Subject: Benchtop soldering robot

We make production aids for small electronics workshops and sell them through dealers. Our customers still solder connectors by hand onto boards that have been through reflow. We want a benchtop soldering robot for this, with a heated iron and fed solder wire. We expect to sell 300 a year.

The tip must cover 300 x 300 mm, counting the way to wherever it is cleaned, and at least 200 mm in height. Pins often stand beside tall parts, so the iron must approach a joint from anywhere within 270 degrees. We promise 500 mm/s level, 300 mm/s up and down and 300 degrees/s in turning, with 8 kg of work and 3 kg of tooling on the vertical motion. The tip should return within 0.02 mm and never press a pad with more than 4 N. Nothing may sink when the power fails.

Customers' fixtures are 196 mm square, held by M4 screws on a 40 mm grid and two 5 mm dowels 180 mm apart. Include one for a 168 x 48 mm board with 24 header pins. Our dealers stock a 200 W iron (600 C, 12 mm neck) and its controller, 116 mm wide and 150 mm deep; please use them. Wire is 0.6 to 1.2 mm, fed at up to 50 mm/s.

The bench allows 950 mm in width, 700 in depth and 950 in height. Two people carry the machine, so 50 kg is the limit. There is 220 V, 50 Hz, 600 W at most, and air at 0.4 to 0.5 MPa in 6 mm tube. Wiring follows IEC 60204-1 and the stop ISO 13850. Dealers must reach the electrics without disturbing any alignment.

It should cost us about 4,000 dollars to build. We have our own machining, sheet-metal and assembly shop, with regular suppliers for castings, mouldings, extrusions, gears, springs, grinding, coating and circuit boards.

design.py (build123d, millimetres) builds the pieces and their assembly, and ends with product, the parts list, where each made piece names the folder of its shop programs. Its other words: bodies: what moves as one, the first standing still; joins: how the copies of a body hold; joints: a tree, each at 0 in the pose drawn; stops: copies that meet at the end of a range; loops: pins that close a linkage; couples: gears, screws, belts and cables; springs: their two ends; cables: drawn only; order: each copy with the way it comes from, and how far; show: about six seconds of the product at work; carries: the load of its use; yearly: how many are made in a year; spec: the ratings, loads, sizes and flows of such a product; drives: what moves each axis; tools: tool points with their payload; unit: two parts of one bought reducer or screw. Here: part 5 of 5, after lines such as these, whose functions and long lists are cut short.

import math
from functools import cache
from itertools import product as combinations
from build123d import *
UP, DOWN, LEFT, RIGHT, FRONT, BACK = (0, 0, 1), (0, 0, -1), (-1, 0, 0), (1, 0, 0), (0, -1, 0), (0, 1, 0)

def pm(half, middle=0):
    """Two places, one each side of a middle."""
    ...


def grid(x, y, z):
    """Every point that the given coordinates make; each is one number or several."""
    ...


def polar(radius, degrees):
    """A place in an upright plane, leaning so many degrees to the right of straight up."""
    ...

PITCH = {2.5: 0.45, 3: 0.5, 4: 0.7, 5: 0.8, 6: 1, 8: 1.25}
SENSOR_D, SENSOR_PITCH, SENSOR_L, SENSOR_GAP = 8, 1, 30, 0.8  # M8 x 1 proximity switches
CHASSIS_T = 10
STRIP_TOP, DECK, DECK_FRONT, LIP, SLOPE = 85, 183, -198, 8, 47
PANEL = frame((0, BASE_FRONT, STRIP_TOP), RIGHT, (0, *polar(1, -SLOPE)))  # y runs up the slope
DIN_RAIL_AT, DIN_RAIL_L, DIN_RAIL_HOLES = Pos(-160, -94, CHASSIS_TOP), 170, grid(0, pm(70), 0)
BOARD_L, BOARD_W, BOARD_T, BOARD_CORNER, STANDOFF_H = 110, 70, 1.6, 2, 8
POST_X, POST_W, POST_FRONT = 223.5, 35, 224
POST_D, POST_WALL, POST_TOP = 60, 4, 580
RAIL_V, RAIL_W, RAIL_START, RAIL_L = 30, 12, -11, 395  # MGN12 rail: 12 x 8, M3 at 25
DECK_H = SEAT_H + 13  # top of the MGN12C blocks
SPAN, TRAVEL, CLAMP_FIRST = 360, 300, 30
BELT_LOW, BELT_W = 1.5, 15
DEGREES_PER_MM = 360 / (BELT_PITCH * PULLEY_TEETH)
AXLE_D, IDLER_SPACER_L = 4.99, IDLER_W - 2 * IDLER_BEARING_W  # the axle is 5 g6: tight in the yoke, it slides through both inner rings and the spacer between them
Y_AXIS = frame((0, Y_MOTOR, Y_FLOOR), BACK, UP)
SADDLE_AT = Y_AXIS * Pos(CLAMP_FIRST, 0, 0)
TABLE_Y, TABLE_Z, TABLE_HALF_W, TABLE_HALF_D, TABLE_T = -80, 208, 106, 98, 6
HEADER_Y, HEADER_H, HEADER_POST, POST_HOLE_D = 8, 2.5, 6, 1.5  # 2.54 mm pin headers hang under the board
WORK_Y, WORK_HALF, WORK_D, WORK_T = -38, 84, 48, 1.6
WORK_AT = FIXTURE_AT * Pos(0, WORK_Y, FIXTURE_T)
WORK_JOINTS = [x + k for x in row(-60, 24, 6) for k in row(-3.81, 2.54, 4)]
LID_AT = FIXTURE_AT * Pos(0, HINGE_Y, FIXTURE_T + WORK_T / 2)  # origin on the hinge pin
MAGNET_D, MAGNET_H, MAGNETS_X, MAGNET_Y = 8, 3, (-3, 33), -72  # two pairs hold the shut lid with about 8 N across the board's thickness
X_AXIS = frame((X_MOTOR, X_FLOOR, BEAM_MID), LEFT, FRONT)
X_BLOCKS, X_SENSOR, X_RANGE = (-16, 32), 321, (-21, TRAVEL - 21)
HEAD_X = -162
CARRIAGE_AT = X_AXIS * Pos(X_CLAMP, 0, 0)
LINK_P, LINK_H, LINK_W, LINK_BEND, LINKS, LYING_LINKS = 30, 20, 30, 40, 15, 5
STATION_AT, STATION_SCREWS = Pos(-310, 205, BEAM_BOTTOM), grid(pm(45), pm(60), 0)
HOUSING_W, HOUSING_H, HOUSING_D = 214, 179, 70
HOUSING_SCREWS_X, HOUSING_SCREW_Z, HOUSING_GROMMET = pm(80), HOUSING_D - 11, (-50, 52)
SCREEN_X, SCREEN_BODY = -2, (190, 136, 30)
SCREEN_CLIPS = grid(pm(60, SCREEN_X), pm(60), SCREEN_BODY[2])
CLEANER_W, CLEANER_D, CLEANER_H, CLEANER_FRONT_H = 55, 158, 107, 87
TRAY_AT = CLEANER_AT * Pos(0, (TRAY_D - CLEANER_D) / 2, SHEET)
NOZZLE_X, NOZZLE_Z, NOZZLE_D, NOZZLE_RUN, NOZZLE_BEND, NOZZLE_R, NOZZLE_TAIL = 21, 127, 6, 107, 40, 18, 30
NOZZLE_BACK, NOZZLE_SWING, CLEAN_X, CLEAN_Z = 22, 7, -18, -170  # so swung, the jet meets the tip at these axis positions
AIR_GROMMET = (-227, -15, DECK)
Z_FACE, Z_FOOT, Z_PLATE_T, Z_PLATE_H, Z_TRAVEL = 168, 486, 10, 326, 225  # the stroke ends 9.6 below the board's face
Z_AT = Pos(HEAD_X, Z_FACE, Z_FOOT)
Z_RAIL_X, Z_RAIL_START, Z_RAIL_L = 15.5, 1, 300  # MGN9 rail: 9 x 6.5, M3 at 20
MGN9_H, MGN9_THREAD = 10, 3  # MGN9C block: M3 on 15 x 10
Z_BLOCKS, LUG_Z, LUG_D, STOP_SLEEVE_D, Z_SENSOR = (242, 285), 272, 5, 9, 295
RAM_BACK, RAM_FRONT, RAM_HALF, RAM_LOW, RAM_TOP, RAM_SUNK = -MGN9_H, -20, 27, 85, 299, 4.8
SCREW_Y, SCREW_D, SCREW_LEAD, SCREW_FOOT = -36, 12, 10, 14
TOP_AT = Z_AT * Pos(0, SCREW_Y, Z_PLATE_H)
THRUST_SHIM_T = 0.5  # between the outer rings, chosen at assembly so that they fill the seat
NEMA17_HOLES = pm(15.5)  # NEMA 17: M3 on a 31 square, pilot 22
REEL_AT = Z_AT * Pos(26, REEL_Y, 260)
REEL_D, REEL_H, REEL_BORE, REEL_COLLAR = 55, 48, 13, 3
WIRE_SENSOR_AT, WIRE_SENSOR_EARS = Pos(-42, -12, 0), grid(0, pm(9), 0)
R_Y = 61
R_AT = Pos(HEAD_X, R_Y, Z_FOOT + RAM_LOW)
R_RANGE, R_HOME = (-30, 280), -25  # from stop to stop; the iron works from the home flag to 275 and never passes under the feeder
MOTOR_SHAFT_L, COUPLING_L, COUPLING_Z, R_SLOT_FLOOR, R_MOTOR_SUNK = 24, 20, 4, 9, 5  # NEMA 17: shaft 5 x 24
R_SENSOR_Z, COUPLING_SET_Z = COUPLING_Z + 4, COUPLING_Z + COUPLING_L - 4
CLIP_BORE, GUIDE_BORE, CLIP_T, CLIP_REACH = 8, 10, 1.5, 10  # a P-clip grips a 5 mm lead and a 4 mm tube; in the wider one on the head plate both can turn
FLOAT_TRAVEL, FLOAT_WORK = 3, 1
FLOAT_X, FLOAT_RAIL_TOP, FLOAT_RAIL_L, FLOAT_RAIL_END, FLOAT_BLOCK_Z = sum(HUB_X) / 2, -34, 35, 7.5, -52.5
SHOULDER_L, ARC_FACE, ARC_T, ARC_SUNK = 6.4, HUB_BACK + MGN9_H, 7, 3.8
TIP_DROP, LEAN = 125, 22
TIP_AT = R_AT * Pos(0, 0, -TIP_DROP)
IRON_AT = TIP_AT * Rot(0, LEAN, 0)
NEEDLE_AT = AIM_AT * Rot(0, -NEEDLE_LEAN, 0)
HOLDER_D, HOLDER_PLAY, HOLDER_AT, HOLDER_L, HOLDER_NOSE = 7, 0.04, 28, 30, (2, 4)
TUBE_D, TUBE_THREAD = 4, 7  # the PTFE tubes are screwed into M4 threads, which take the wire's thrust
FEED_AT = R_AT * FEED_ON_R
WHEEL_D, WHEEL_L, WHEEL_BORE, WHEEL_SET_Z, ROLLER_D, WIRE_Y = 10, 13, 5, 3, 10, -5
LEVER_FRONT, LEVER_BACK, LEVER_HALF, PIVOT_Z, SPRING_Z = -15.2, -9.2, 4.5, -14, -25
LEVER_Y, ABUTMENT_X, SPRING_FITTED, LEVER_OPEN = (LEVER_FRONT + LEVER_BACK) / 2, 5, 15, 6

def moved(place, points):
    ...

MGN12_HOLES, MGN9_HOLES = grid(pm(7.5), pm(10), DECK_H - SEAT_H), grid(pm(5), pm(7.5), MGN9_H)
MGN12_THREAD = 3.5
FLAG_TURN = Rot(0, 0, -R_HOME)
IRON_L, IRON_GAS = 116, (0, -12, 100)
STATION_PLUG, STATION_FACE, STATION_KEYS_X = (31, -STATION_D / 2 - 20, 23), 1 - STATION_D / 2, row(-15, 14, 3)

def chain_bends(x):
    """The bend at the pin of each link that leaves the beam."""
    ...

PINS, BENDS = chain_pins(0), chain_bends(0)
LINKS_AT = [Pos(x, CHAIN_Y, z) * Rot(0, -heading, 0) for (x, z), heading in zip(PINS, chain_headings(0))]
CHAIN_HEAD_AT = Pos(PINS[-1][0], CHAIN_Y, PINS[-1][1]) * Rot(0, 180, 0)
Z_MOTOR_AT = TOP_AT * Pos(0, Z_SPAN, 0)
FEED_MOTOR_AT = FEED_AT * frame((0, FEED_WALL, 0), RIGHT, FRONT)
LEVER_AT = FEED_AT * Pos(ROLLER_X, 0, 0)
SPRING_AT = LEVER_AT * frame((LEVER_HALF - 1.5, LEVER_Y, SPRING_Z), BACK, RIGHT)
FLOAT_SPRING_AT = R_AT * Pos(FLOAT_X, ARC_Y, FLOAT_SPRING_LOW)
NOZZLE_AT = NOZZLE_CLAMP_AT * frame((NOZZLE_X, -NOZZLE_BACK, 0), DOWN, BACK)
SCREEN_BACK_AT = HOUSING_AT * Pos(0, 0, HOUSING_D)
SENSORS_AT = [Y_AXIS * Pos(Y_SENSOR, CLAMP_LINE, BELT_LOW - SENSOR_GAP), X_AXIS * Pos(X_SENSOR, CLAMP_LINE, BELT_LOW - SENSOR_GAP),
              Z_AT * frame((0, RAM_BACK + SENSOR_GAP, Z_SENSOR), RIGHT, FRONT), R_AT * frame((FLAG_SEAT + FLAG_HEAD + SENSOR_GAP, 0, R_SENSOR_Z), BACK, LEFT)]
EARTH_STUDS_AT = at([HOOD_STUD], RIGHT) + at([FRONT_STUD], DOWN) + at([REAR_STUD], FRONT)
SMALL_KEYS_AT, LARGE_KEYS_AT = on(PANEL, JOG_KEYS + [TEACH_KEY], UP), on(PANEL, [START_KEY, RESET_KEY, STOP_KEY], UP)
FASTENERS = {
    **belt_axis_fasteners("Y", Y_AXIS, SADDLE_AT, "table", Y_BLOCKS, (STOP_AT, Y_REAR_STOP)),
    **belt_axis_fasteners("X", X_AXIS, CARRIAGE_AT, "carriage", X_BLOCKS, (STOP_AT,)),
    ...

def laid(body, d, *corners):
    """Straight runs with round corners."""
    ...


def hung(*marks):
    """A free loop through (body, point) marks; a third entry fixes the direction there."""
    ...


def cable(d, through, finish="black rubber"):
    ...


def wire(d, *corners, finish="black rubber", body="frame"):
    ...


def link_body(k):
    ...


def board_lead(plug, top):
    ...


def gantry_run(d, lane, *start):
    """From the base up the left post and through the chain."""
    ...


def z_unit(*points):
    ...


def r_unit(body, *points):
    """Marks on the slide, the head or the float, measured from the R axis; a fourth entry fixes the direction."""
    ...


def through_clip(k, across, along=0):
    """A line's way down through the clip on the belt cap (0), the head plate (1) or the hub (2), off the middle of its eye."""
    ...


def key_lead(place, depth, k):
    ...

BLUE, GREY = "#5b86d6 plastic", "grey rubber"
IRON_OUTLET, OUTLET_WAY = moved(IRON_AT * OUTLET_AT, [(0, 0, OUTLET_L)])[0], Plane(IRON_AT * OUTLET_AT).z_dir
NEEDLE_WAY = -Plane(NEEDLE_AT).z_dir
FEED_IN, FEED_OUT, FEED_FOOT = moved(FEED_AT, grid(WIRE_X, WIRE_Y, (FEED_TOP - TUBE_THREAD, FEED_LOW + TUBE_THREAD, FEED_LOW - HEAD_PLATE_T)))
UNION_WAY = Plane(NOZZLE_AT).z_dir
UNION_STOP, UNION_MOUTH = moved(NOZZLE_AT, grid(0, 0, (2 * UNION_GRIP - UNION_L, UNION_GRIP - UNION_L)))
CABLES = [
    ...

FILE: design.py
    wire(5, (-115, -92, 76), (48, -92, 76), (48, 246, 76), (185, 258, 72), (POST_X, 258, 72), (POST_X, 258, 445), (POST_X, 304, 445),
         *moved(SCREEN_BACK_AT, [(*HOUSING_GROMMET, 54), (*HOUSING_GROMMET, SCREEN_BODY[2] - HOUSING_D)]), finish=GREY),
    wire(4, *board_lead("plc", 100), (-121, -140, 100), (-121, -140, 83), finish=GREY),
    *(key_lead(place, depth, k) for k, (place, depth) in enumerate([(p, 28) for p in SMALL_KEYS_AT] + [(p, 40) for p in LARGE_KEYS_AT[:2]])),
    wire(3, *moved(LARGE_KEYS_AT[2], [(0, 0, -40), (0, 0, -56)]), (150, -160, 88), (-100, -160, 88), (-100, -64, 100), (-126, -64, 100), (-126, -64, 83), finish="yellow rubber"),
    wire(4, (-199, -96, 83), (-199, -96, 102), (-194, -69, 102), (-194, -69, 83), finish=GREY),  # the relay's 24 V, its reset, and its second and third contact
    wire(3, (-194, -58, 83), (-194, -58, 98), (-196, -36, 98), (-196, -36, 83), finish=GREY),  # the contactor's coil and mirror contact
    # Sensors and valves
    wire(3, (-2, -99.5, 132.2), (-2, -99.5, 88), (-70, -99.5, 88), (-70, -172, 72), *board_lead("y home", 72)[::-1]),
    cable(3, hung(("frame", (-144, 245.3, 522.5), BACK), ("frame", (-140, 272, 505)), ("frame", (-125, 258, 457)), ("frame", (-160, 262, 435)), ("frame", (-200, 294, 441)),
                  ("frame", (3.2 - POST_X, 286, 445), FRONT))
          + laid("frame", 3, (3.2 - POST_X, 282, 445), (3.2 - POST_X, 264, 445), (3.2 - POST_X, 262, 66), (-160, 262, 58), (-90, 232, 70), (-90, -170, 70), (-104, -195, 66), *board_lead("x home", 66)[::-1])),
    *(wire(2.5, (x, -230, 42), (x, -242 - 3 * k, 42), (-60, -242 - 3 * k, 42), (-76, -200, 52), *board_lead(plug, 52 + 4 * k)[::-1])
      for k, (x, plug) in enumerate(((130, "cleaner valve"), (180, "iron valve")))),
    cable(3, laid("carriage", 3, *z_unit((0, RAM_BACK + SENSOR_GAP + SENSOR_L, Z_SENSOR), (0, 30, Z_SENSOR), (0, 30, 222), (-16, 30, 222)))),
    cable(3, laid("carriage", 3, *moved(REEL_AT * WIRE_SENSOR_AT, [(0, -13, 12), (0, -33, 12)]), *z_unit((-16, 78, 240), (-23, 54, 240), (-23, 54, 229)))),
    cable(2, hung(("carriage", (-129, 232, 668), RIGHT), ("carriage", (-108, 222, 660)), ("carriage", (-98, 210, 640)), ("carriage", (-110, 196, 620)), ("carriage", (-140, 178, 614), FRONT)), GREY),  # bonds the rear cover to the Z plate; its lugs are left out
    # Air
    *(wire(6, (40 + 3 * k, 276, 100), (40 + 3 * k, 225, 100), (100 + 7 * k, 200, 146), (100 + 7 * k, -130, 146), (x, -170, 110), (x, -170, 60), finish=BLUE)
      for k, x in zip(pm(1), (130, 180))),
    cable(6, laid("frame", 6, (130, -187, 60), (130, -187, 84), (100, -171, 112), (AIR_GROMMET[0], -171, 112), (*AIR_GROMMET[:2], 112), (*AIR_GROMMET[:2], 205))
          + hung(("frame", (-224, -20, 246)), ("frame", (-223, -60, 273), FRONT), ("frame", (-205, -114, 270), (0.2, -0.98, 0)), ("frame", (-202, -135, 290), UP),
                 ("frame", Vector(UNION_MOUTH) - UNION_WAY * 10, UNION_WAY), ("frame", UNION_MOUTH, UNION_WAY), ("frame", UNION_STOP, UNION_WAY)), BLUE),
    cable(4, gantry_run(4, 3, (180, -187, 60), (180, -187, 128), (-96, -178, 128), (-96, 240, 128), (-100, 256, 66))
          + laid("carriage", 4, *z_unit((12, 39, 204), (-2, 39, 206), (18, 24, 244), (18, 20, 338), (18, -20, 341), (18, -57, 341)))
          + hung(("carriage", (-140, 35, 808), (0, -0.93, -0.37)), ("carriage", (-133, -60, 766)), ("carriage", (-130, -126, 720)), ("slide", (-131, -140, 668)), ("slide", (-137, -84, 636)),
                 ("slide", (-146, 6, 618)), *through_clip(1, 2.5), *r_unit("slide", (5, -32, -29), (-14, -54, -27), (-32, -63, -9), (-44, -49, 6), (-41, -26, 5), (-21, -14, -13)), *through_clip(2, 2),
                 *r_unit("head", (-16, -16, -56), (0, -27, -52), (24, -31, -39)), ("float", moved(IRON_AT, [IRON_GAS])[0], BACK)), BLUE),
    # Head cable, R motor, R sensor and feed motor. The lines from the belt cap bow forward, with slack for the whole of Z.
    cable(6, laid("carriage", 6, *z_unit((-20, 16, 229), (-17, 20, 290), (-17, 20, 341), (-17, -57, 341)))
          + hung(("carriage", (-175, 40, 812), (0, -0.94, -0.34)), ("carriage", (-172, -54, 770)), ("carriage", (-173, -96, 705)), ("slide", (-181, -58, 644)), ("slide", (-195, 35, 618)),
                 ("slide", (-201, 84, 617)), ("slide", (-180, 98, 617), RIGHT))),
    wire(4, (HEAD_X, 98, 629), (HEAD_X, 98, 646), (HEAD_X, 89, 646), body="slide"),
    wire(3, *moved(SENSORS_AT[3], [(0, 0, -SENSOR_L), (0, 0, -SENSOR_L - 10)]), (-113, 98, 600), (-128, 98, 613), (-144, 98, 613), body="slide"),
    wire(3, *moved(FEED_MOTOR_AT, [(0, 0, -45), (0, 0, -57)]), (-128, 94, 621), (-144, 94, 621), body="slide"),
    # Iron lead, from the controller's plug. It is gripped on the belt cap and, with the gas tube, on the hub, with no twist at the middle of R. Both turn freely in the
    # guide on the head plate, and hang on it by a tie each; below it they have a loop to wind round the nose. The ties are left out
    cable(5, hung(("frame", moved(STATION_AT, [STATION_PLUG])[0], FRONT), ("frame", (-260, 44, 499)), ("frame", (-212, -22, 530)), ("carriage", (-181, -60, 570)), ("carriage", (-174, -68, 630)),
                  ("carriage", (-180, -20, 731)), ("carriage", (-186, 54, 809)), ("carriage", (-173, 88, 836)), *through_clip(0, 0, 1.5), ("carriage", (-153, 76, 780)),
                  ("carriage", (-138, -18, 746)), ("carriage", (-124, -112, 700)), ("slide", (-124, -132, 650)), ("slide", (-133, -78, 622)), ("slide", (-145, 4, 608)),
                  *through_clip(1, -2), *r_unit("slide", (6, -40, -27), (-11, -59, -26), (-28, -73, 1), (-38, -58, 25), (-36, -27, 23), (-27, -8, -6)), *through_clip(2, -1.5),
                  *r_unit("head", (-21, -19, -60), (-2, -35, -55), (24, -38, -45), (46, -29, -35)), ("float", IRON_OUTLET, -OUTLET_WAY))),
    # Solder wire: bare from the reel, then in the guide tube and the feed tube
    cable(1, laid("carriage", 1, *moved(REEL_AT, [(-REEL_D / 2 + 4, 0, 22), (-30, -12, 22), (-46, -12, 22)])), "steel"),
    cable(4, hung(("carriage", moved(REEL_AT * WIRE_SENSOR_AT, [(-4, 0, 22)])[0], LEFT), ("carriage", (-200, 256, 772)), ("carriage", (-200, 180, 808)), ("carriage", (-199, 122, 836)),
                  ("carriage", (-177, 105, 843)), *through_clip(0, 0, -2), ("carriage", (-160, 78, 786)), ("carriage", (-146, -10, 764)), ("carriage", (-122, -92, 750)),
                  ("slide", (-114, -122, 712)), ("slide", (-119, -84, 685)), ("slide", (-128, -16, 676)), ("slide", (FEED_IN[0], FEED_IN[1], 642), DOWN), ("slide", FEED_IN, DOWN)), BLUE),
    cable(4, hung(("slide", FEED_OUT, DOWN), ("slide", FEED_FOOT, DOWN), *r_unit("slide", (23, -60, -21), (-4, -70, -26)), *r_unit("head", (-41, -44, -31), (-56, -18, -48)),
                  *(("head", moved(NEEDLE_AT, [(0, 0, HOLDER_AT + HOLDER_L - k)])[0], NEEDLE_WAY) for k in (0, TUBE_THREAD))), BLUE),
]


# ================================================================ Product
ALU, SECTION, STEEL_SHEET, MILD_STEEL = "aluminium 6061-T6", "aluminium 6063-T6", "steel DC01", "mild steel S235"
STAINLESS, FREE_STAINLESS, TOOL_STEEL, LAMINATE = "stainless steel 304", "stainless steel 303", "tool steel O1", "phenolic laminate"
PAINT, ANODISED, BRIGHT, BLACK, DARK = "#c3c6cb paint", "aluminium", "stainless steel", "black plastic", "#33343a plastic"


def made(material, finish, *names):
    return {name: {"folder": name.lower().replace(" ", "_"), "material": material, "finish": finish} for name in names}


def bought(what, material, finish, grams, *threads):
    return {"bought": what, "material": material, "finish": finish, "grams": grams, **({"threads": [t for group in threads for t in group]} if threads else {})}


def threads(points, way, d, length, male=False, pitch=None):
    """Each runs in from a point on a face that looks toward way."""
    return [{"male": male, "d": d, "pitch": pitch or PITCH[d], "from": list(p), "to": list(Vector(p) - Vector(way) * length)} for p in points]


def copies(name, first=1, last=None):
    return [f"{name}-{k}" for k in range(first, (last or (len(FASTENERS[name][2]) if name in FASTENERS else first)) + 1)]


def ones(*names):
    return [name if name[-1].isdigit() else name + "-1" for name in names]


ORIGIN = [(0, 0, 0)]
MOTOR_57, MOTOR_Z = "stepper motor NEMA 23, 1.26 N m, 2.8 A", "stepper motor NEMA 17, 0.45 N m, 1.7 A, with 24 V power-off brake of 0.25 N m"
MOTOR_R, MOTOR_FEED = "stepper motor NEMA 17, 0.45 N m, 1.7 A", "stepper motor NEMA 11, 0.095 N m, 0.7 A"
KEY, BUTTON, STOP = "push button 16 mm, 24 V", "push button 22 mm, 24 V", "emergency stop 22 mm, 24 V, latching, 2 NC"
STATION, SCREEN = "soldering temperature controller 220 V 200 W, with sensor input and over-temperature cut-out", "touchscreen 7 inch, 24 V 7 W"
IRON, BALL_SCREW = "robot soldering iron 200 W, with sensor and gas sleeve", "ball screw 1210 with nut, ends machined"
PIECES = {
    **made(STEEL_SHEET, PAINT, "Hood", "Front panel", "Rear panel", "Post cap", "Beam apron", "Screen housing", "Screen back", "Z cover", "Neck cover",
           "Left rear cover", "Right rear cover", "Belt cap", "Chain bracket", "Reel bracket"),
    **made(MILD_STEEL, PAINT, "Cover strip", "Y cover", "Cover rib", "Housing end"),
    **made(SECTION, PAINT, "Post", "Beam"),
    **made(SECTION, ANODISED, "Y bed"),
    **made(ALU, ANODISED, "Chassis", "Riser", "Beam end", "Shelf", "Stop block", "Idler yoke", "Belt clamp", "Belt jaw", "Saddle", "Table", "X carriage", "Z plate", "Ram",
           "Nut block", "Thrust block", "Top plate", "R housing", "Head plate", "Hub", "Lean arc", "Needle block", "Feeder body", "Pinch lever", "Reel spindle", "Stand foot", "Nozzle clamp"),
    **made(ALU, "black anodised", "Iron clamp", "Iron clamp cap", "Fixture lid"),
    **made(STAINLESS, BRIGHT, "Cleaner body", "Cleaner side", "Cleaner front", "Dross tray", "Air nozzle", "Needle rod"),
    **made(FREE_STAINLESS, BRIGHT, "Nozzle stand", "R shaft", "R spacer", "Needle holder"),
    **made(TOOL_STEEL, "blackened steel", "Feed wheel"),
    **made("spring steel", "steel", "Pinch spring", "Float spring"),
    **made(LAMINATE, "#d9661f plastic", "Fixture"),
    **made("FR4", "green plastic", "Interface board"),
    **{name: {"bought": designation, **({"finish": "zinc steel"} if designation.startswith("ISO7380") else {})} for name, (designation, _, _) in FASTENERS.items()},
    "Earth stud": {"bought": FASTENERS["Earth stud"][0], "finish": PAINT},
    **dict.fromkeys(("Y idler axle", "X idler axle"), bought("ground dowel pin 5 g6 x 24", "steel", "steel", 3.7)),
    "Board pin": bought("grooved pin ISO 8745 3 x 12", "steel", "steel", 0.65),
    "Sensor nut": {"bought": "ISO4035 M8x1"},
    "Magnet": {"bought": f"MAGNET {MAGNET_D}x{MAGNET_H}", "finish": "blackened steel"},
    "Post sleeve": bought("hollow dowel 8 x 6.4 x 8", "steel", "steel", 1.1),
    "Tray knob": bought("knob 12 x 12 with M4 bush", "bakelite", BLACK, 2.5, threads(ORIGIN, DOWN, 4, 8)),
    **{f"{name} bearing {ring} ring": {"bought": f"BEARING {size}"} for name, size in (("Idler", 685), ("Thrust", 608), ("R", 6801)) for ring in ("inner", "outer")},
    "Foot": bought("rubber foot 40 x 15 with M8 stud", "rubber", "black rubber", 30, threads(ORIGIN, UP, 8, CHASSIS_T, True)),
    "Buffer": bought("polyurethane buffer 10 x 8 with M4 stud, 90 Shore A", "TPU", "black rubber", 1.5, threads(ORIGIN, UP, 4, 6, True)),
    "Grommet": bought("rubber grommet for a 10 mm hole", "rubber", "black rubber", 0.3),
    "Post grommet": bought("rubber snap grommet for a 12 mm hole in a 4 mm wall", "rubber", "black rubber", 0.4),
    "Cable bush": bought("rubber grommet for a 24 mm hole in a 4 mm wall", "rubber", "black rubber", 1.1),
    "Blanking plug": bought("blind rubber grommet for a 24 mm hole in a 4 mm wall", "rubber", "grey rubber", 1.7),
    "Stop sleeve": bought("rubber sleeve 5 x 9 x 8, 90 Shore A", "rubber", "black rubber", 0.5),
    "Tube union": bought("push-in union for 6 mm tube", "brass C360", "chrome", 14),
    "Key": bought(KEY, "PA6", "chrome", 9, threads(ORIGIN, UP, 16, 10, True, 1)),
    "Jog key cap": bought(KEY, "PC", "#c3202c plastic", 1),
    "Teach key cap": bought(KEY, "PC", "#0f9a70 plastic", 1),
    "Key nut": bought("panel nut M16 x 1", "brass C360", "chrome", 2.8, threads(ORIGIN, DOWN, 16, 3, pitch=1)),
    "Button": bought(BUTTON, "PA6", "chrome", 30, threads(ORIGIN, UP, 22, 12, True, 1)),
    "Start cap": bought(BUTTON, "PC", "#0fa58c plastic", 3),
    "Reset cap": bought(BUTTON, "PC", "#dfb02c plastic", 3),
    "Stop switch": bought(STOP, "PA6", "#a51c28 plastic", 32, threads(ORIGIN, UP, 22, 12, True, 1)),
    "Stop mushroom": bought(STOP, "PC", "#c3202c plastic", 14),
    "Button nut": bought("panel nut M22 x 1", "brass C360", "chrome", 4, threads(ORIGIN, DOWN, 22, 3, pitch=1)),
    "Motor supply": bought("enclosed power supply 220 V to 36 V, 200 W", "aluminium", "aluminium", 760),
    "Logic supply": bought("enclosed power supply 220 V to 24 V, 50 W", "aluminium", "aluminium", 230),
    "Stepper driver": bought("stepper driver 20 to 50 V, 4.2 A, with enable input and brake output", "aluminium", BLACK, 230),
    "DIN rail": bought(f"DIN rail 35 x 7.5 x {DIN_RAIL_L}", "steel", "zinc steel", 59),
    "PLC": bought("PLC 24 V 6 W, 24 inputs, five pulse outputs", "ABS", "grey plastic", 400),
    "Stop relay": bought("safety relay, 24 V coil, manual reset, three contacts 250 V 6 A", "PA6", "yellow plastic", 180),
    "Contactor": bought("contactor, 24 V coil 4 W, four poles 25 A at 250 V AC or 48 V DC, with mirror contact", "PA6", "grey plastic", 240),
    "Cable duct": bought("slotted cable duct 30 x 40", "PVC", "grey plastic", 65),
    "Air valve": bought("solenoid valve 24 V 3 W, normally closed, with throttle and push-in fittings", "aluminium", "aluminium", 85),
    "Standoff": bought("hexagon spacer M3 x 8, male and female", "brass C360", "brass", 1.8, threads(ORIGIN, UP, 3, 6, True), threads([(0, 0, STANDOFF_H)], UP, 3, 6)),
    "Earth terminal": bought("ring terminal M4", "copper", "tin", 1.3),
    "Earth washer": bought("toothed lock washer DIN 6797 A4.3", "steel", "zinc steel", 0.13),
    "Fan": bought("fan 80 x 25, 24 V 2 W", "PBT-GF30", BLACK, 80),
    "Mains inlet": bought("IEC 60320 C14 inlet with switch, 4 A fuse and filter", "PA6", BLACK, 75),
    "Air regulator": bought("air filter and regulator, 0.05 to 0.7 MPa, with twin 6 mm outlet", "aluminium", "aluminium", 190, threads(grid(pm(14), 0, 0), DOWN, 4, 8)),
    "Rail": bought(f"linear guide rail MGN12 x {RAIL_L}", "steel", "steel", 255),
    "Rail block": bought("linear guide block MGN12C", "steel", "steel", 34, threads(MGN12_HOLES, UP, 3, MGN12_THREAD)),
    "Z rail": bought(f"linear guide rail MGN9 x {Z_RAIL_L}", "steel", "steel", 114),
    "Float rail": bought(f"linear guide rail MGN9 x {FLOAT_RAIL_L}", "steel", "steel", 13),
    **dict.fromkeys(("Z rail block", "Float block"), bought("linear guide block MGN9C", "steel", "steel", 16, threads(MGN9_HOLES, UP, 3, MGN9_THREAD))),
    "Axis motor": bought(MOTOR_57, "steel", BLACK, 680),
    "Axis motor rotor": bought(MOTOR_57, "steel", "steel", 24),
    "Pulley": bought("timing pulley HTD 3M, 20 teeth, bore 8", "aluminium", "aluminium", 11, threads([(8, 0, 3)], RIGHT, 3, 4)),
    "Idler": bought("toothed idler HTD 3M, 20 teeth, for a 15 mm belt, with a seat 11 x 5 in each face", "aluminium", "aluminium", 8),
    "Belt": bought("timing belt 780-3M-15", "rubber", "black rubber", 29),
    "Idler shim": bought("shim ring DIN 988 5 x 7 x 0.5", "steel", "steel", 0.07),
    "Idler spacer": bought(f"bearing spacer 5 x 7 x {IDLER_SPACER_L}", "steel", "steel", 1),
    "Home sensor": bought("inductive proximity switch M8, 24 V PNP, 2 mm on all metals", "brass C360", "chrome", 9, threads(ORIGIN, UP, SENSOR_D, SENSOR_L, True, SENSOR_PITCH)),
    "Hinge leaf": bought("butt hinge 36 x 26", "brass C260", "brass", 8),
    "Lid leaf": bought("butt hinge 36 x 26", "brass C260", "brass", 7),
    "Work board": {**bought("circuit board with pin headers, the work", "FR4", "#8a7a30 plastic", 25), "prop": True},
    "Temperature controller": bought(STATION, "ABS", DARK, 1900, threads(STATION_SCREWS, DOWN, 4, 7)),
    "Controller switch": bought(STATION, "PC", "#c3202c plastic", 1),
    "Controller display": bought(STATION, "PC", "#5a3038 plastic", 0.15),
    "Controller key": bought(STATION, "ABS", "light grey plastic", 0.12),
    "Controller lamp": bought(STATION, "PC", "white plastic", 0.01),
    "Touchscreen": bought(SCREEN, "ABS", "#1c1d20 plastic", 560, threads(SCREEN_CLIPS, UP, 3, 8)),
    "Touchscreen glass": bought(SCREEN, "glass", "#4a4b48 plastic", 35),
    "Screen clip": bought("panel clamp for a touchscreen", "steel", "zinc steel", 11),
    "Chain foot": bought("cable chain end bracket 20 x 30, fixed", "PA6", BLACK, 8),
    "Chain link": bought("cable chain link 20 x 30, pitch 30", "PA6", BLACK, 7),
    "Chain head": bought("cable chain end bracket 20 x 30, moving", "PA6", BLACK, 8),
    "Ball screw": bought(BALL_SCREW, "steel", "steel", 275, threads([(0, 0, 7.3)], UP, 8, 8.8, True, 1)),  # the thread runs on under the upper bearing
    "Ball nut": bought(BALL_SCREW, "steel", "steel", 140),
    "Thrust shim": bought(f"shim ring DIN 988 16 x 22 x {THRUST_SHIM_T}", "steel", "steel", 0.7),
    "Locknut": bought("bearing locknut M8 x 1, self-locking", "steel", "blackened steel", 6.5, threads(ORIGIN, DOWN, 8, 6.8, pitch=1)),
    "Z motor": bought(MOTOR_Z, "steel", BLACK, 290, threads(grid(NEMA17_HOLES, NEMA17_HOLES, 0), UP, 3, 5)),
    "Z motor bell": bought(MOTOR_Z, "aluminium", "aluminium", 50),
    "Z brake": bought(MOTOR_Z, "steel", BLACK, 190),
    "Z motor rotor": bought(MOTOR_Z, "steel", "steel", 7),
    "Z pulley": bought("timing pulley 2GT, 30 teeth, bore 5", "aluminium", "aluminium", 9, threads([(8, 0, 3)], RIGHT, 3, 5.5)),
    "Z belt": bought("timing belt 240-2GT-6", "rubber", "black rubber", 2),
    "Cable clip": bought(f"P-clip {CLIP_BORE} mm", "PA6", "white plastic", 0.6),
    "Cable guide": bought(f"P-clip {GUIDE_BORE} mm", "PA6", "white plastic", 0.7),
    "Z junction box": bought("junction box with keyed plugs, 24 poles", "PA6", "grey plastic", 35),
    "Head junction box": bought("junction box with keyed plugs, 12 poles", "PA6", BLACK, 20),
    "Solder reel": bought("reel of solder wire 1.0 mm, 500 g", "tin", "tin", 520),
    "Wire sensor": bought("ring sensor for solder wire, 24 V", "PA6", BLACK, 14, threads(WIRE_SENSOR_EARS, DOWN, 3, 7)),
    "R motor": bought(MOTOR_R, "steel", "#1c1d20 plastic", 285, threads(grid(NEMA17_HOLES, NEMA17_HOLES, 0), UP, 3, 5)),
    "R motor bell": bought(MOTOR_R, "aluminium", "aluminium", 55),
    "R motor rotor": bought(MOTOR_R, "steel", "steel", 7),
    "Coupling": bought("bellows coupling 16 x 20, bores 5 and 6", "aluminium", "aluminium", 9, threads([(0, -8, COUPLING_SET_Z - COUPLING_Z)], FRONT, 3, 5),
                       threads(moved(FLAG_TURN, [(8, 0, 4)]), moved(FLAG_TURN, [RIGHT])[0], 3, 5)),
    "R spring washer": {**bought("wave spring washer for a 21 mm bearing, 2 high when free, 50 N at 1", "spring steel", "steel", 0.2), "flexible": True},
    "Preload washer": bought("large washer ISO 7093 5.3 x 15", "steel", "zinc steel", 1.4),
    "Iron handle": bought(IRON, "PPS-GF40", "white plastic", 22),
    "Iron heater": bought(IRON, STAINLESS, BRIGHT, 20),
    "Iron tip": bought(IRON, "copper", "steel", 2),
    "Needle": bought("feed needle, stainless tube 14 gauge x 30", STAINLESS, BRIGHT, 0.34),
    "Feed motor": bought(MOTOR_FEED, "steel", "aluminium", 170, threads(grid(pm(11.5), pm(11.5), 0), UP, 2.5, 5)),
    "Feed motor rotor": bought(MOTOR_FEED, "steel", "steel", 6.5),
    **dict.fromkeys(("Lever pivot", "Float screw", "Hood shoulder screw"), bought(f"shoulder screw 4 x {SHOULDER_L}, M3", "steel", "blackened steel", 1.7, threads(ORIGIN, UP, 3, 5, True))),
    "Pinch roller inner ring": {"bought": "BEARING 623"},
    "Pinch roller": {"bought": "BEARING 623"},
}

BODIES = {
    "frame": ones("Chassis"),
    "table": ones("Saddle", "Table", "Fixture", "Work board", "Belt clamp", "Belt jaw") + copies("Rail block", 1, 4) + copies("Hinge leaf", 1, 2) + copies("Magnet", 1, 2),
    "lid": ones("Fixture lid") + copies("Lid leaf", 1, 2) + copies("Magnet", 3, 4),
    "tray": ones("Dross tray", "Tray knob"),
    "carriage": ones("X carriage", "Belt clamp-2", "Belt jaw-2", "Z plate", "Thrust block", "Thrust shim", "Top plate", "Z motor", "Z motor bell", "Z brake", "Z belt", "Z cover", "Neck cover",
                     "Left rear cover", "Right rear cover", "Belt cap", "Cable clip", "Chain bracket", "Chain head", "Z junction box", "Reel bracket", "Reel spindle", "Wire sensor", "Home sensor-3", "Sensor nut-3")
    + copies("Rail block", 5, 8) + copies("Z rail", 1, 2) + copies("Thrust bearing outer ring", 1, 2) + copies("Stop sleeve", 1, 2) + copies("Grommet", 3, 4),
    "slide": ones("Ram", "Nut block", "Ball nut", "R housing", "Head plate", "Head junction box", "R motor", "R motor bell", "Feeder body", "Feed motor", "Lever pivot", "Pinch spring", "R spring washer",
                  "Home sensor-4", "Sensor nut-4", "Cable guide") + copies("Z rail block", 1, 4) + copies("R bearing outer ring", 1, 2),
    "head": ones("R shaft", "R spacer", "R motor rotor", "Coupling", "Preload washer", "Hub", "Cable clip-2", "Float rail", "Float spring", "Needle rod", "Needle block", "Needle holder", "Needle")
    + copies("R bearing inner ring", 1, 2),
    "float": ones("Float block", "Float screw", "Lean arc", "Iron clamp", "Iron clamp cap", "Iron handle", "Iron heater", "Iron tip"),
    **{f"{axis} motor": [f"Axis motor rotor-{k}", f"Pulley-{k}"] for k, axis in ((1, "y"), (2, "x"))},
    **{f"{axis} idler": [f"Idler-{k}", *copies("Idler bearing outer ring", 2 * k - 1, 2 * k)] for k, axis in ((1, "y"), (2, "x"))},
    "ball screw": ones("Ball screw", "Locknut", "Z pulley") + copies("Thrust bearing inner ring", 1, 2),
    "z motor": ones("Z motor rotor", "Z pulley-2"),
    "feed wheel": ones("Feed motor rotor", "Feed wheel"),
    "lever": ones("Pinch lever", "Pinch roller inner ring"),
    "roller": ones("Pinch roller"),
    "reel": ones("Solder reel"),
    **{link_body(k): [f"Chain link-{k}"] for k in BENDS},
}
for fastener, (_, holder, _) in FASTENERS.items():
    BODIES[holder] += copies(fastener)


def joined(how, names, *others):
    return [[name, other, how] for name in names for other in ones(*others)]


JOINS = [
    *(join for name, holder in (("Front clinch nut", "Front panel"), ("Rear clinch nut", "Rear panel"), ("Inlet clinch nut", "Rear panel"), ("Screen back clinch nut", "Screen back"),
                                ("Chain clinch nut", "Chain bracket"), ("Cleaner stud", "Cleaner body"), ("Table dowel", "Saddle"), ("Fixture dowel", "Table"),
                                ("Board pin", "Fixture"), ("Beam dowel", "Beam"), ("Z plate dowel", "X carriage"), ("R housing dowel", "R housing"), ("Stop pin", "Ram"), ("Z stop pin", "Z plate"),
                                ("R stop pin", "Hub"), ("Roller pin", "Pinch lever"), ("Y idler axle", "Idler yoke"), ("X idler axle", "Idler yoke-2")) for join in joined("press", copies(name), holder)),
    *(join for k, panel in enumerate(("Hood", "Front panel", "Rear panel"), 1) for join in joined("press", [f"Earth stud-{k}"], panel)),
    *(join for k in (1, 2) for join in joined("press", [f"Stop sleeve-{k}"], f"Z stop pin-{k}")),
    *joined("press", ones("Tube union"), "Air nozzle"),  # its collet bites the tube and its O-ring seals it
    *joined("press", ["Reel clinch nut-1"], "Left rear cover"), *joined("press", ["Reel clinch nut-2"], "Right rear cover"),
    *joined("press", copies("Idler bearing outer ring", 1, 2), "Idler"), *joined("press", copies("Idler bearing outer ring", 3, 4), "Idler-2"),
    *joined("press", copies("R bearing inner ring", 1, 2), "R shaft"),
    *joined("press", ones("Pinch roller inner ring"), "Roller pin"),
    *joined("press", copies("Post sleeve", 1, 4), "Chassis"), *(join for k in range(4) for join in joined("press", [f"Riser dowel-{k + 1}"], f"Riser-{k % 2 + 1}")),
    *joined("weld", copies("Cleaner side", 1, 2), "Cleaner body", "Cleaner front"), *joined("weld", ones("Cover rib"), "Y cover"), *joined("weld", ones("Housing end"), "Screen housing"),
    *joined("glue", copies("Magnet", 1, 2), "Fixture"), *joined("glue", copies("Magnet", 3, 4), "Fixture lid"),
    *joined("snap", ones("PLC", "Stop relay", "Contactor"), "DIN rail"),
    *joined("clamp", ones("Iron handle"), "Iron clamp", "Iron clamp cap"),
    *joined("rests", ones("Work board"), "Fixture"),
]


def joint(name, kind, on_body, moves, place, axis, **more):
    return {"name": name, "type": kind, "on": on_body, "moves": moves, "at": list(place.position), "axis": list(axis), **more}


JOINTS = [
    joint("y", "slide", "frame", "table", SADDLE_AT * Pos(0, 0, DECK_H), BACK, range=[0, TRAVEL]),
    joint("x", "slide", "frame", "carriage", CARRIAGE_AT * Pos(0, 0, DECK_H), RIGHT, range=list(X_RANGE)),
    joint("z", "slide", "carriage", "slide", Z_AT * Pos(0, RAM_BACK, sum(Z_BLOCKS) / 2), UP, range=[-Z_TRAVEL, 0]),  # over the cleaner the PLC ends the stroke at CLEAN_Z
    joint("r", "hinge", "slide", "head", R_AT, UP, range=list(R_RANGE)),
    joint("float", "slide", "head", "float", R_AT * Pos(FLOAT_X, ARC_FACE, FLOAT_BLOCK_Z), UP, range=[0, FLOAT_TRAVEL]),
    joint("feed", "hinge", "slide", "feed wheel", FEED_AT, FRONT),
    *(joint(f"{name} {part}", "hinge", "frame", f"{name} {part}", axis * Pos(u, 0, BELT_LOW), way) for name, axis, way in (("y", Y_AXIS, UP), ("x", X_AXIS, FRONT))
      for part, u in (("motor", 0), ("idler", SPAN))),
    joint("ball screw", "hinge", "carriage", "ball screw", TOP_AT, UP),
    joint("z motor", "hinge", "carriage", "z motor", Z_MOTOR_AT, UP),
    joint("lever", "hinge", "slide", "lever", LEVER_AT * Pos(0, LEVER_Y, PIVOT_Z), FRONT, range=[0, LEVER_OPEN]),
    joint("roller", "hinge", "lever", "roller", LEVER_AT * Pos(0, WIRE_Y, 0), FRONT),
    joint("reel", "hinge", "carriage", "reel", REEL_AT, UP, lifts_off=True),
    joint("lid", "hinge", "table", "lid", LID_AT, RIGHT, range=[0, 180], holds_by="hand"),
    joint("tray", "slide", "frame", "tray", TRAY_AT, FRONT, range=[0, CLEANER_D], comes_out=True),
    *(joint(link_body(k), "hinge", link_body(k - 1), link_body(k), LINKS_AT[k - 1], FRONT, range=[round(-bend, 2), round(LINK_BEND - bend, 2)], limp=True) for k, bend in BENDS.items()),
]


# ---------------------------------------------------------------- Order of assembly
# Clinch nuts and studs are pressed into their sheets before coating, and are listed here with their panels
def put(names, way=None, travel=30):
    names = [names] if isinstance(names, str) else names
    return {"put": [n if n[0] == "@" else ones(n)[0] for n in names], **({"from": [round(v, 4) for v in way], "travel": travel} if way else {})}


def wound(name, how="wound"):
    return {"put": ones(name), "in_place": how}


def fit(name, first=1, last=None, side=1, travel=None):
    """The steps that put in a set of fasteners, each along its own axis."""
    designation, _, places = FASTENERS[name]
    ways = {}
    for k in range(first, (last or len(places)) + 1):
        ways.setdefault(tuple(round(side * v, 4) + 0 for v in Plane(places[k - 1]).z_dir), []).append(f"{name}-{k}")
    return [put(names, way, travel or float((designation.split("x") + [2])[1]) + 3) for way, names in ways.items()]

def group(name, *steps):
    return {"group": name, "steps": list(steps)}


def out_of(place, way=UP):
    return tuple((place * Pos(way)).position - place.position)


def belt_axis_steps(name, k, axis):
    """Rails, motor, idler, belt and belt clamp of the Y (1) or X (2) axis."""
    up, down, along, across = (out_of(axis, way) for way in (UP, DOWN, RIGHT, BACK))
    bearing = lambda j: [f"Idler bearing inner ring-{j}", f"Idler bearing outer ring-{j}"]
    return [
        put(copies("Rail", 2 * k - 1, 2 * k), up, 40), *fit(f"{name} rail screw"),
        group(f"{name} drive", put([f"Axis motor-{k}", f"Axis motor rotor-{k}"]), put(f"Pulley-{k}", up), *fit(f"{name} pulley screw")),
        put(f"@{name} drive", down, 40), *fit(f"{name} motor screw", travel=60),
        group(f"{name} wheel", put(f"Idler-{k}"), put(bearing(2 * k - 1), down, 8), put(f"Idler spacer-{k}", up, 15), put(bearing(2 * k), up, 8),
              put(f"Idler shim-{2 * k - 1}", down, 3), put(f"Idler shim-{2 * k}", up, 3)),
        # The belt is laid round the idler as the idler slides into its yoke, before the axle closes the fork
        put(f"Idler yoke-{k}", up, 45), *fit(f"{name} yoke screw"), put(f"@{name} wheel", out_of(axis, LEFT)), wound(f"Belt-{k}"), *fit(f"{name} idler axle"),
        put(f"Belt clamp-{k}", up, 45), put(f"Belt jaw-{k}", up, 45), *fit(f"{name} jaw screw", travel=9),
        put(f"Home sensor-{k}", down), put(f"Sensor nut-{k}", down),
    ]


def earth_steps(k):
    """Washer, terminal and nut on the stud of the hood (1), the front panel (2) or the rear panel (3)."""
    way = out_of(EARTH_STUDS_AT[k - 1])
    return [put(f"{name}-{k + 4}", way, 10) for name in ("Earth washer", "Earth terminal")] + fit("Earth nut", k, k, travel=10)


def stop_steps(k, axis, way):
    return [group(f"stop {k}", put(f"Stop block-{k}"), put(f"Buffer-{k}", out_of(axis, way), 8)), put(f"@stop {k}", out_of(axis), 45)]


PANEL_OUT, PANEL_IN = out_of(PANEL), out_of(PANEL, DOWN)
ORDER = [
    # Base and Y axis
    put("Chassis"), put(copies("Foot", 1, 4), DOWN, 12), put(copies("Cable duct", 1, 2), UP), put(copies("Post sleeve", 1, 4), UP, 10),
    *(step for k in (1, 2) for step in (group(f"riser {k}", put(f"Riser-{k}"), *fit("Riser dowel", k, k), *fit("Riser dowel", k + 2, k + 2)), put(f"@riser {k}", UP))), *fit("Riser bolt"),
    group("Y axis", put("Y bed"), *belt_axis_steps("Y", 1, Y_AXIS), put(["Rail block-2", "Rail block-4"], FRONT, 110), put(["Rail block-1", "Rail block-3"], FRONT, 70),
          *stop_steps(1, Y_AXIS, RIGHT), *stop_steps(2, Y_AXIS, LEFT), *fit("Y stop screw"), *fit("Y belt screw")),
    put("@Y axis", UP, 80), *fit("Bed screw"),
    # Electrics and air
    put(ones("Motor supply", "Logic supply", "DIN rail") + copies("Earth washer", 1, 4) + copies("Stepper driver", 1, 5) + copies("Air valve", 1, 2), UP, 100),
    put(copies("Earth terminal", 1, 4), UP), *fit("Chassis screw"), put(["PLC", "Stop relay", "Contactor"], UP), put(copies("Standoff", 1, 4), UP, 10), put("Interface board", UP), *fit("Board screw"),
    put(copies("Post", 1, 2), UP), *fit("Post bolt"), put(copies("Post grommet", 1, 2), BACK, 8), put(copies("Post cap", 1, 2), UP), *fit("Post cap screw"),
    put(copies("Cable bush", 1, 2) + ["Blanking plug-2"], RIGHT, 8), put(copies("Cable bush", 3, 4) + ["Blanking plug-1"], LEFT, 8),
    # Table
    put("Saddle", UP), *fit("Y block screw"), *fit("Y clamp screw"), group("Y cover", put("Y cover"), put("Cover rib", DOWN)), put("@Y cover", UP), *fit("Y cover screw"),
    *fit("Table dowel", side=-1), put("Table", UP), *fit("Table screw"), *fit("Fixture dowel"),
    group("fixture", put("Fixture"), *fit("Board pin", side=-1), put(copies("Magnet", 1, 2), UP, 6)), put("@fixture", UP), *fit("Fixture screw"),
    group("lid", put("Fixture lid"), put(copies("Magnet", 3, 4), UP, 6)), put("@lid", UP),
    *(put([f"Hinge leaf-{k}", f"Lid leaf-{k}"], UP) for k in (1, 2)), *fit("Hinge screw"), *fit("Lid screw"), put("Work board", UP),
    # Hood, then the two panels. For service the front panel and the hood come off again, and no axis is touched
    group("cleaner", put("Cleaner body"), *fit("Cleaner stud", side=-1), put("Cleaner side-1", LEFT), put("Cleaner side-2", RIGHT), put("Cleaner front", FRONT),
          put("Stand foot", FRONT), *fit("Stand foot screw"), put("Nozzle stand", UP, 40), *fit("Stand screw"), put("Nozzle clamp", UP, 40), put("Air nozzle", UNION_WAY, 30), *fit("Nozzle screw"),
          put("Tube union", -UNION_WAY, 20)),
    group("hood", put("Hood"), *fit("Earth stud", 1, 1, -1), put("Grommet-1", UP, 6), put("@cleaner", UP), *fit("Cleaner nut", travel=10)),
    put("@hood", FRONT, 600), put(copies("Hood shoulder screw", 1, 2), LEFT, 15), *fit("Hood screw"), *earth_steps(1),
    group("tray", put("Dross tray"), put("Tray knob", FRONT, 10), *fit("Knob screw")), put("@tray", FRONT, CLEANER_D + 5),
    group("front", put("Front panel"), *fit("Front clinch nut"), *fit("Earth stud", 2, 2, -1),
          *(put([f"Key-{k}", cap], PANEL_OUT, 32) for k, cap in enumerate(copies("Jog key cap", 1, 4) + ["Teach key cap"], 1)),
          *(put(pair, PANEL_OUT, 45) for pair in (["Button-1", "Start cap"], ["Button-2", "Reset cap"], ["Stop switch", "Stop mushroom"])),
          put(copies("Key nut", 1, 5), PANEL_IN, 30), put(copies("Button nut", 1, 3), PANEL_IN, 42), *earth_steps(2)),
    {"put": ["@front"], "path": [[0, 0, -LIP], [0, -120, 0]]}, *fit("Front panel screw"),
    group("rear", put("Rear panel"), *fit("Rear clinch nut"), *fit("Inlet clinch nut"), *fit("Earth stud", 3, 3, -1), put("Fan", FRONT), *fit("Fan screw"), *fit("Fan nut", travel=6),
          put("Mains inlet", BACK, 45), *fit("Inlet screw"), put("Air regulator", BACK), *fit("Regulator screw"), *earth_steps(3)),
    put("@rear", BACK, 60), *fit("Rear panel screw"),
    # Beam and X axis
    group("X axis", put("Beam"), *fit("Beam dowel"), *belt_axis_steps("X", 2, X_AXIS), put(["Rail block-5", "Rail block-7"], LEFT, 140), put(["Rail block-6", "Rail block-8"], LEFT, 90),
          *stop_steps(3, X_AXIS, RIGHT), *fit("X stop screw"), put("X carriage", FRONT, 50), *fit("X block screw"), *fit("X clamp screw"),
          group("left end", put("Beam end-2"), put("Buffer-4", RIGHT, 8)), put("@left end", LEFT), *fit("Beam end screw"), *fit("X belt screw"),
          put("Beam end-1", RIGHT), group("housing", put("Screen housing"), put("Housing end", LEFT)), put("@housing", RIGHT), *fit("Housing screw"), *fit("Housing front screw"), put(["Cover strip", "Beam apron"], FRONT), *fit("Beam cover screw")),
    put("@X axis", FRONT, 80), *fit("Beam bolt", travel=POST_D + 15),
    put(["Touchscreen", "Touchscreen glass"], FRONT, 40), put(copies("Screen clip", 1, 4), BACK, 70), *fit("Screen clip screw"),
    group("screen back", put("Screen back"), *fit("Screen back clinch nut"), put("Grommet-2", BACK, 6)), put("@screen back", BACK), *fit("Screen back screw"),
    put("Shelf", DOWN), *fit("Shelf screw"), put(ones("Temperature controller", "Controller switch", "Controller display") + copies("Controller key", 1, 3) + copies("Controller lamp", 1, 3), UP), *fit("Controller screw"),
    # Z axis
    *fit("Z plate dowel", side=-1),
    group("Z plate", put("Z plate"), put(copies("Z rail", 1, 2), FRONT), *fit("Z rail screw"), *fit("Z stop pin"), put(copies("Stop sleeve", 1, 2), FRONT, 10), put("Home sensor-3", BACK), put("Sensor nut-3", BACK),
          group("chain bracket", put("Chain bracket"), *fit("Chain clinch nut")), put("@chain bracket", BACK), *fit("Chain bracket screw"), put("Z junction box", BACK), *fit("Z box screw"),
          put(["Z rail block-1", "Z rail block-3"], UP, 80), put(["Z rail block-2", "Z rail block-4"], UP, 40)),
    put("@Z plate", FRONT, 80), *fit("Z plate screw"),
    group("R shaft", put("R shaft"), put("Coupling", UP, 12), *fit("Flag screw")),
    group("feeder", put("Feeder body"), put(["Feed motor", "Feed motor rotor"], BACK), *fit("Feed motor screw", travel=20), put("Feed wheel", FRONT, 20), *fit("Wheel screw"),
          group("lever", put("Pinch lever"), *fit("Roller pin"), put(["Pinch roller inner ring", "Pinch roller"], BACK, 8)), put("@lever", FRONT, 20), put("Lever pivot", FRONT, 15),
          put("Pinch spring", RIGHT), *fit("Pressure screw")),
    group("nose", put("Head plate"), put(["R bearing inner ring-1", "R bearing outer ring-1"], UP), put("R spacer", UP), put(["R bearing inner ring-2", "R bearing outer ring-2"], UP),
          put("R spring washer", UP)),
    group("ram", put("R housing"), *fit("R housing dowel"), put("Head junction box", UP), *fit("Head box screw", travel=30), put("@nose", DOWN), *fit("Head plate screw"),
          put("@R shaft", UP, 90), put("Home sensor-4", RIGHT), put("Sensor nut-4", RIGHT), put(["R motor", "R motor bell", "R motor rotor"], UP), *fit("Coupling screw", travel=20),
          *fit("R motor screw", travel=50), put("@feeder", UP, 60), *fit("Feeder screw"), put("Ram", BACK), *fit("R housing screw"), *fit("Stop pin")),
    put("@ram", FRONT), *fit("Ram screw"),
    group("Z screw", put(["Ball screw", "Ball nut"]), put("Nut block", DOWN, 300), *fit("Ball nut screw"), put("Thrust block", UP, 50),
          put(["Thrust bearing inner ring-1", "Thrust bearing outer ring-1"], UP, 40), put("Thrust shim", UP, 40),
          put(["Thrust bearing inner ring-2", "Thrust bearing outer ring-2"], UP, 40), put("Locknut", UP)),
    put("@Z screw", UP, 340), *fit("Thrust block screw"), *fit("Nut block screw"),
    group("Z drive", put("Top plate"), put(["Z motor", "Z motor bell", "Z brake", "Z motor rotor"], DOWN), *fit("Z motor screw"), put("Z pulley-2", UP), *fit("Z pulley screw")),
    put("@Z drive", UP, 100), *fit("Top plate screw"), put("Z pulley-1", UP), *fit("Screw pulley screw"), wound("Z belt"),
    # Chain and covers
    put("Chain foot", UP), *fit("Chain foot screw"), put("Chain head", RIGHT, 40), *fit("Chain head screw"), *(wound(name, "opened") for name in copies("Chain link", 1, LINKS)),
    {"put": ones("Z cover"), "path": [[0, 0, 45], [0, -65, 0]]}, put("Neck cover", FRONT, 65), *fit("Neck cover screw"),
    group("reel bracket", put("Reel bracket"), put("Reel spindle", UP), *fit("Spindle screw"), put("Wire sensor", UP), *fit("Wire sensor screw")),
    group("rear cover", put("Left rear cover"), put("Right rear cover", RIGHT), *fit("Reel clinch nut"), put("@reel bracket", BACK), *fit("Reel bracket screw")),
    put("@rear cover", BACK, 90), *fit("Z cover screw"),
    group("cap", put("Belt cap"), put(copies("Grommet", 3, 4), FRONT, 6)), put("@cap", UP), *fit("Cap screw"), put("Cable clip", FRONT), *fit("Clip screw"), put("Solder reel", UP, 55),
    # Iron and needle
    group("iron", put("Hub"), *fit("R stop pin"), put("Float rail", BACK), *fit("Float rail screw"), put("Float block", DOWN, 40),
          group("arc", put("Lean arc"), put("Float spring", UP, 15)), put("@arc", DOWN), *fit("Arc screw"), put("Float screw", UP, 15),
          put("Iron clamp", FRONT), *fit("Lean screw"), put(["Iron handle", "Iron heater", "Iron tip"], FRONT),
          put("Iron clamp cap", FRONT), *fit("Iron clamp screw"), put("Needle rod", out_of(IRON_AT, DOWN)), *fit("Rod screw"), put("Needle block", out_of(NEEDLE_AT, LEFT), 20),
          *(put(name, out_of(NEEDLE_AT), 60) for name in ("Needle holder", "Needle")), *fit("Holder screw"), *fit("Needle screw")),
    put("@iron", DOWN), put("Preload washer", DOWN, 5), *fit("Preload screw"), *fit("Hub screw"),
    put("Cable guide", FRONT), *fit("Plate clip screw"), put("Cable clip-2", LEFT), *fit("Hub clip screw"),
]


def traverse(start, end, seconds, **others):
    """An X move in short steps, through which the chain rolls; others run from their first value to their second."""
    count = max(math.ceil(abs(end - start) / 4), 1)
    steps = []
    for k in range(1, count + 1):
        x = start + (end - start) * k / count
        chain = {link_body(j): round(bend - BENDS[j], 3) for j, bend in chain_bends(x).items()}
        steps.append({"move": {"x": round(x, 2), **chain, **{name: round(a + (b - a) * k / count, 2) for name, (a, b) in others.items()}}, "seconds": round(seconds / count, 3), "steady": True})
    return steps


def solder(wire_turn):
    """The tip lands on the pad, and the float gives while Z goes on."""
    moves = (({"z": TOUCH}, 0.25), ({"z": TOUCH - FLOAT_WORK, "float": FLOAT_WORK}, 0.1), ({"feed": wire_turn}, 0.35), ({"z": TOUCH, "float": 0}, 0.05), ({"z": HOVER}, 0.2))
    return [{"move": move, "seconds": seconds} for move, seconds in moves]


TOUCH = round(WORK_AT.position.Z + WORK_T + polar(0.5, LEAN)[0] - TIP_AT.position.Z, 2)
HOVER, BESIDE_PIN = TOUCH + 25, 0.9
WORK_UNDER_TIP = R_Y - TABLE_Y - WORK_Y - HEADER_Y
FIRST_JOINT, LAST_JOINT = WORK_JOINTS[3] - HEAD_X + BESIDE_PIN, WORK_JOINTS[-4] - HEAD_X - BESIDE_PIN
SHOW = [
    *traverse(0, CLEAN_X, 0.6, lid=(0, 180)), {"move": {"z": CLEAN_Z}, "seconds": 0.6}, {"move": {"z": -60}, "seconds": 0.4},
    *traverse(CLEAN_X, FIRST_JOINT, 0.9, y=(0, WORK_UNDER_TIP)), {"move": {"z": HOVER}, "seconds": 0.5}, *solder(60),
    *traverse(FIRST_JOINT, LAST_JOINT, 0.8, r=(0, 180)), *solder(120), {"move": {"z": 0, "r": 0}, "seconds": 0.7},
    *traverse(LAST_JOINT, X_RANGE[1], 0.5, y=(WORK_UNDER_TIP, 0)),
]

product = {
    "name": "Benchtop soldering robot",
    "yearly": 300,
    "pieces": PIECES,
    "bodies": BODIES,
    "joins": JOINS,
    "joints": JOINTS,
    "stops": [{"joint": name, "at": end, "between": ones(*pair)} for name, end, pair in (
        ("y", 0, ("Saddle", "Buffer-1")), ("y", TRAVEL, ("Saddle", "Buffer-2")), ("x", X_RANGE[0], ("X carriage", "Buffer-4")), ("x", X_RANGE[1], ("X carriage", "Buffer-3")),
        ("z", -Z_TRAVEL, ("Stop pin", "Stop sleeve-1")), ("z", 0, ("Stop pin", "Stop sleeve-2")), ("lever", 0, ("Pinch roller", "Feed wheel")), ("lever", LEVER_OPEN, ("Pinch lever", "Feeder body")),
        *(("r", end, ("R stop pin", "Head plate")) for end in R_RANGE), ("float", 0, ("Float screw", "Hub")), ("float", FLOAT_TRAVEL, ("Lean arc", "Hub")),
        ("tray", 0, ("Dross tray", "Cleaner body")), ("lid", 0, ("Fixture lid", "Fixture")), ("lid", 180, ("Fixture lid", "Work board")))],
    "loops": [{"between": [link_body(LINKS), "carriage"], "at": list(CHAIN_HEAD_AT.position), "axis": list(BACK)}],
    "couples": [
        *({"follows": f"{name} motor", "drive": name, "ratio": ratio, "between": [f"Pulley-{k}", f"Belt clamp-{k}"], "belt": f"Belt-{k}"}
          for k, name, ratio in ((1, "y", -DEGREES_PER_MM), (2, "x", DEGREES_PER_MM))),
        *({"follows": f"{name} idler", "drive": f"{name} motor", "between": [f"Idler-{k}", f"Pulley-{k}"], "belt": f"Belt-{k}"} for k, name in ((1, "y"), (2, "x"))),
        {"follows": "ball screw", "drive": "z", "ratio": -360 / SCREW_LEAD, "between": ones("Ball screw", "Ball nut"), "unit": True},
        {"follows": "z motor", "drive": "ball screw", "between": ones("Z pulley-2", "Z pulley"), "belt": "Z belt-1"},
        {"follows": "roller", "drive": "feed", "between": ones("Pinch roller", "Feed wheel"), "friction": True},  # in use the wire lies between them
    ],
    "springs": [{"copy": name, "from": [pushed, list(place.position)], "to": [seat, list((place * Pos(0, 0, SPRING_FITTED)).position)]}
                for name, place, pushed, seat in (("Pinch spring-1", SPRING_AT, "lever", "slide"), ("Float spring-1", FLOAT_SPRING_AT, "float", "head"))],
    "drives": [
        *({"joint": name, "by": [f"Axis motor-{k}", f"Axis motor rotor-{k}"], "rated": 78, "peak": 130, "speed": 500} for k, name in ((1, "y"), (2, "x"))),
        {"joint": "z", "by": ones("Z motor", "Z motor rotor"), "rated": 110, "peak": 250, "speed": 300, "brake": True},
        {"joint": "r", "by": ones("R motor", "R motor rotor"), "rated": 0.3, "peak": 0.45, "speed": 300},
        {"joint": "feed", "by": ones("Feed motor", "Feed motor rotor"), "rated": 0.06, "peak": 0.095, "speed": 573},
    ],
    "tools": [{"on": "Iron tip-1", "at": list(TIP_AT.position), "payload_kg": 3}, {"on": "Table-1", "at": [0, TABLE_Y, TABLE_Z + TABLE_T], "payload_kg": 8}],
    "carries": [{"on": ["Table-1"], "newtons": 80}],
    "cables": CABLES,
    "order": ORDER,
    "show": SHOW,
    "spec": {
        "grams": 45000,
        "volts": 220,
        "watts": 529,
        "hot": {"Iron tip-1": 600},
        "flows": [{"of": "air", "bar": 5, "in": list((NOZZLE_AT * Pos(0, 0, 10)).position), "bore": 3,
                   "out": list((NOZZLE_AT * Pos(NOZZLE_R, 0, NOZZLE_RUN) * Rot(0, NOZZLE_BEND, 0) * Pos(-NOZZLE_R, 0, NOZZLE_TAIL - 10)).position)}],
    },
}
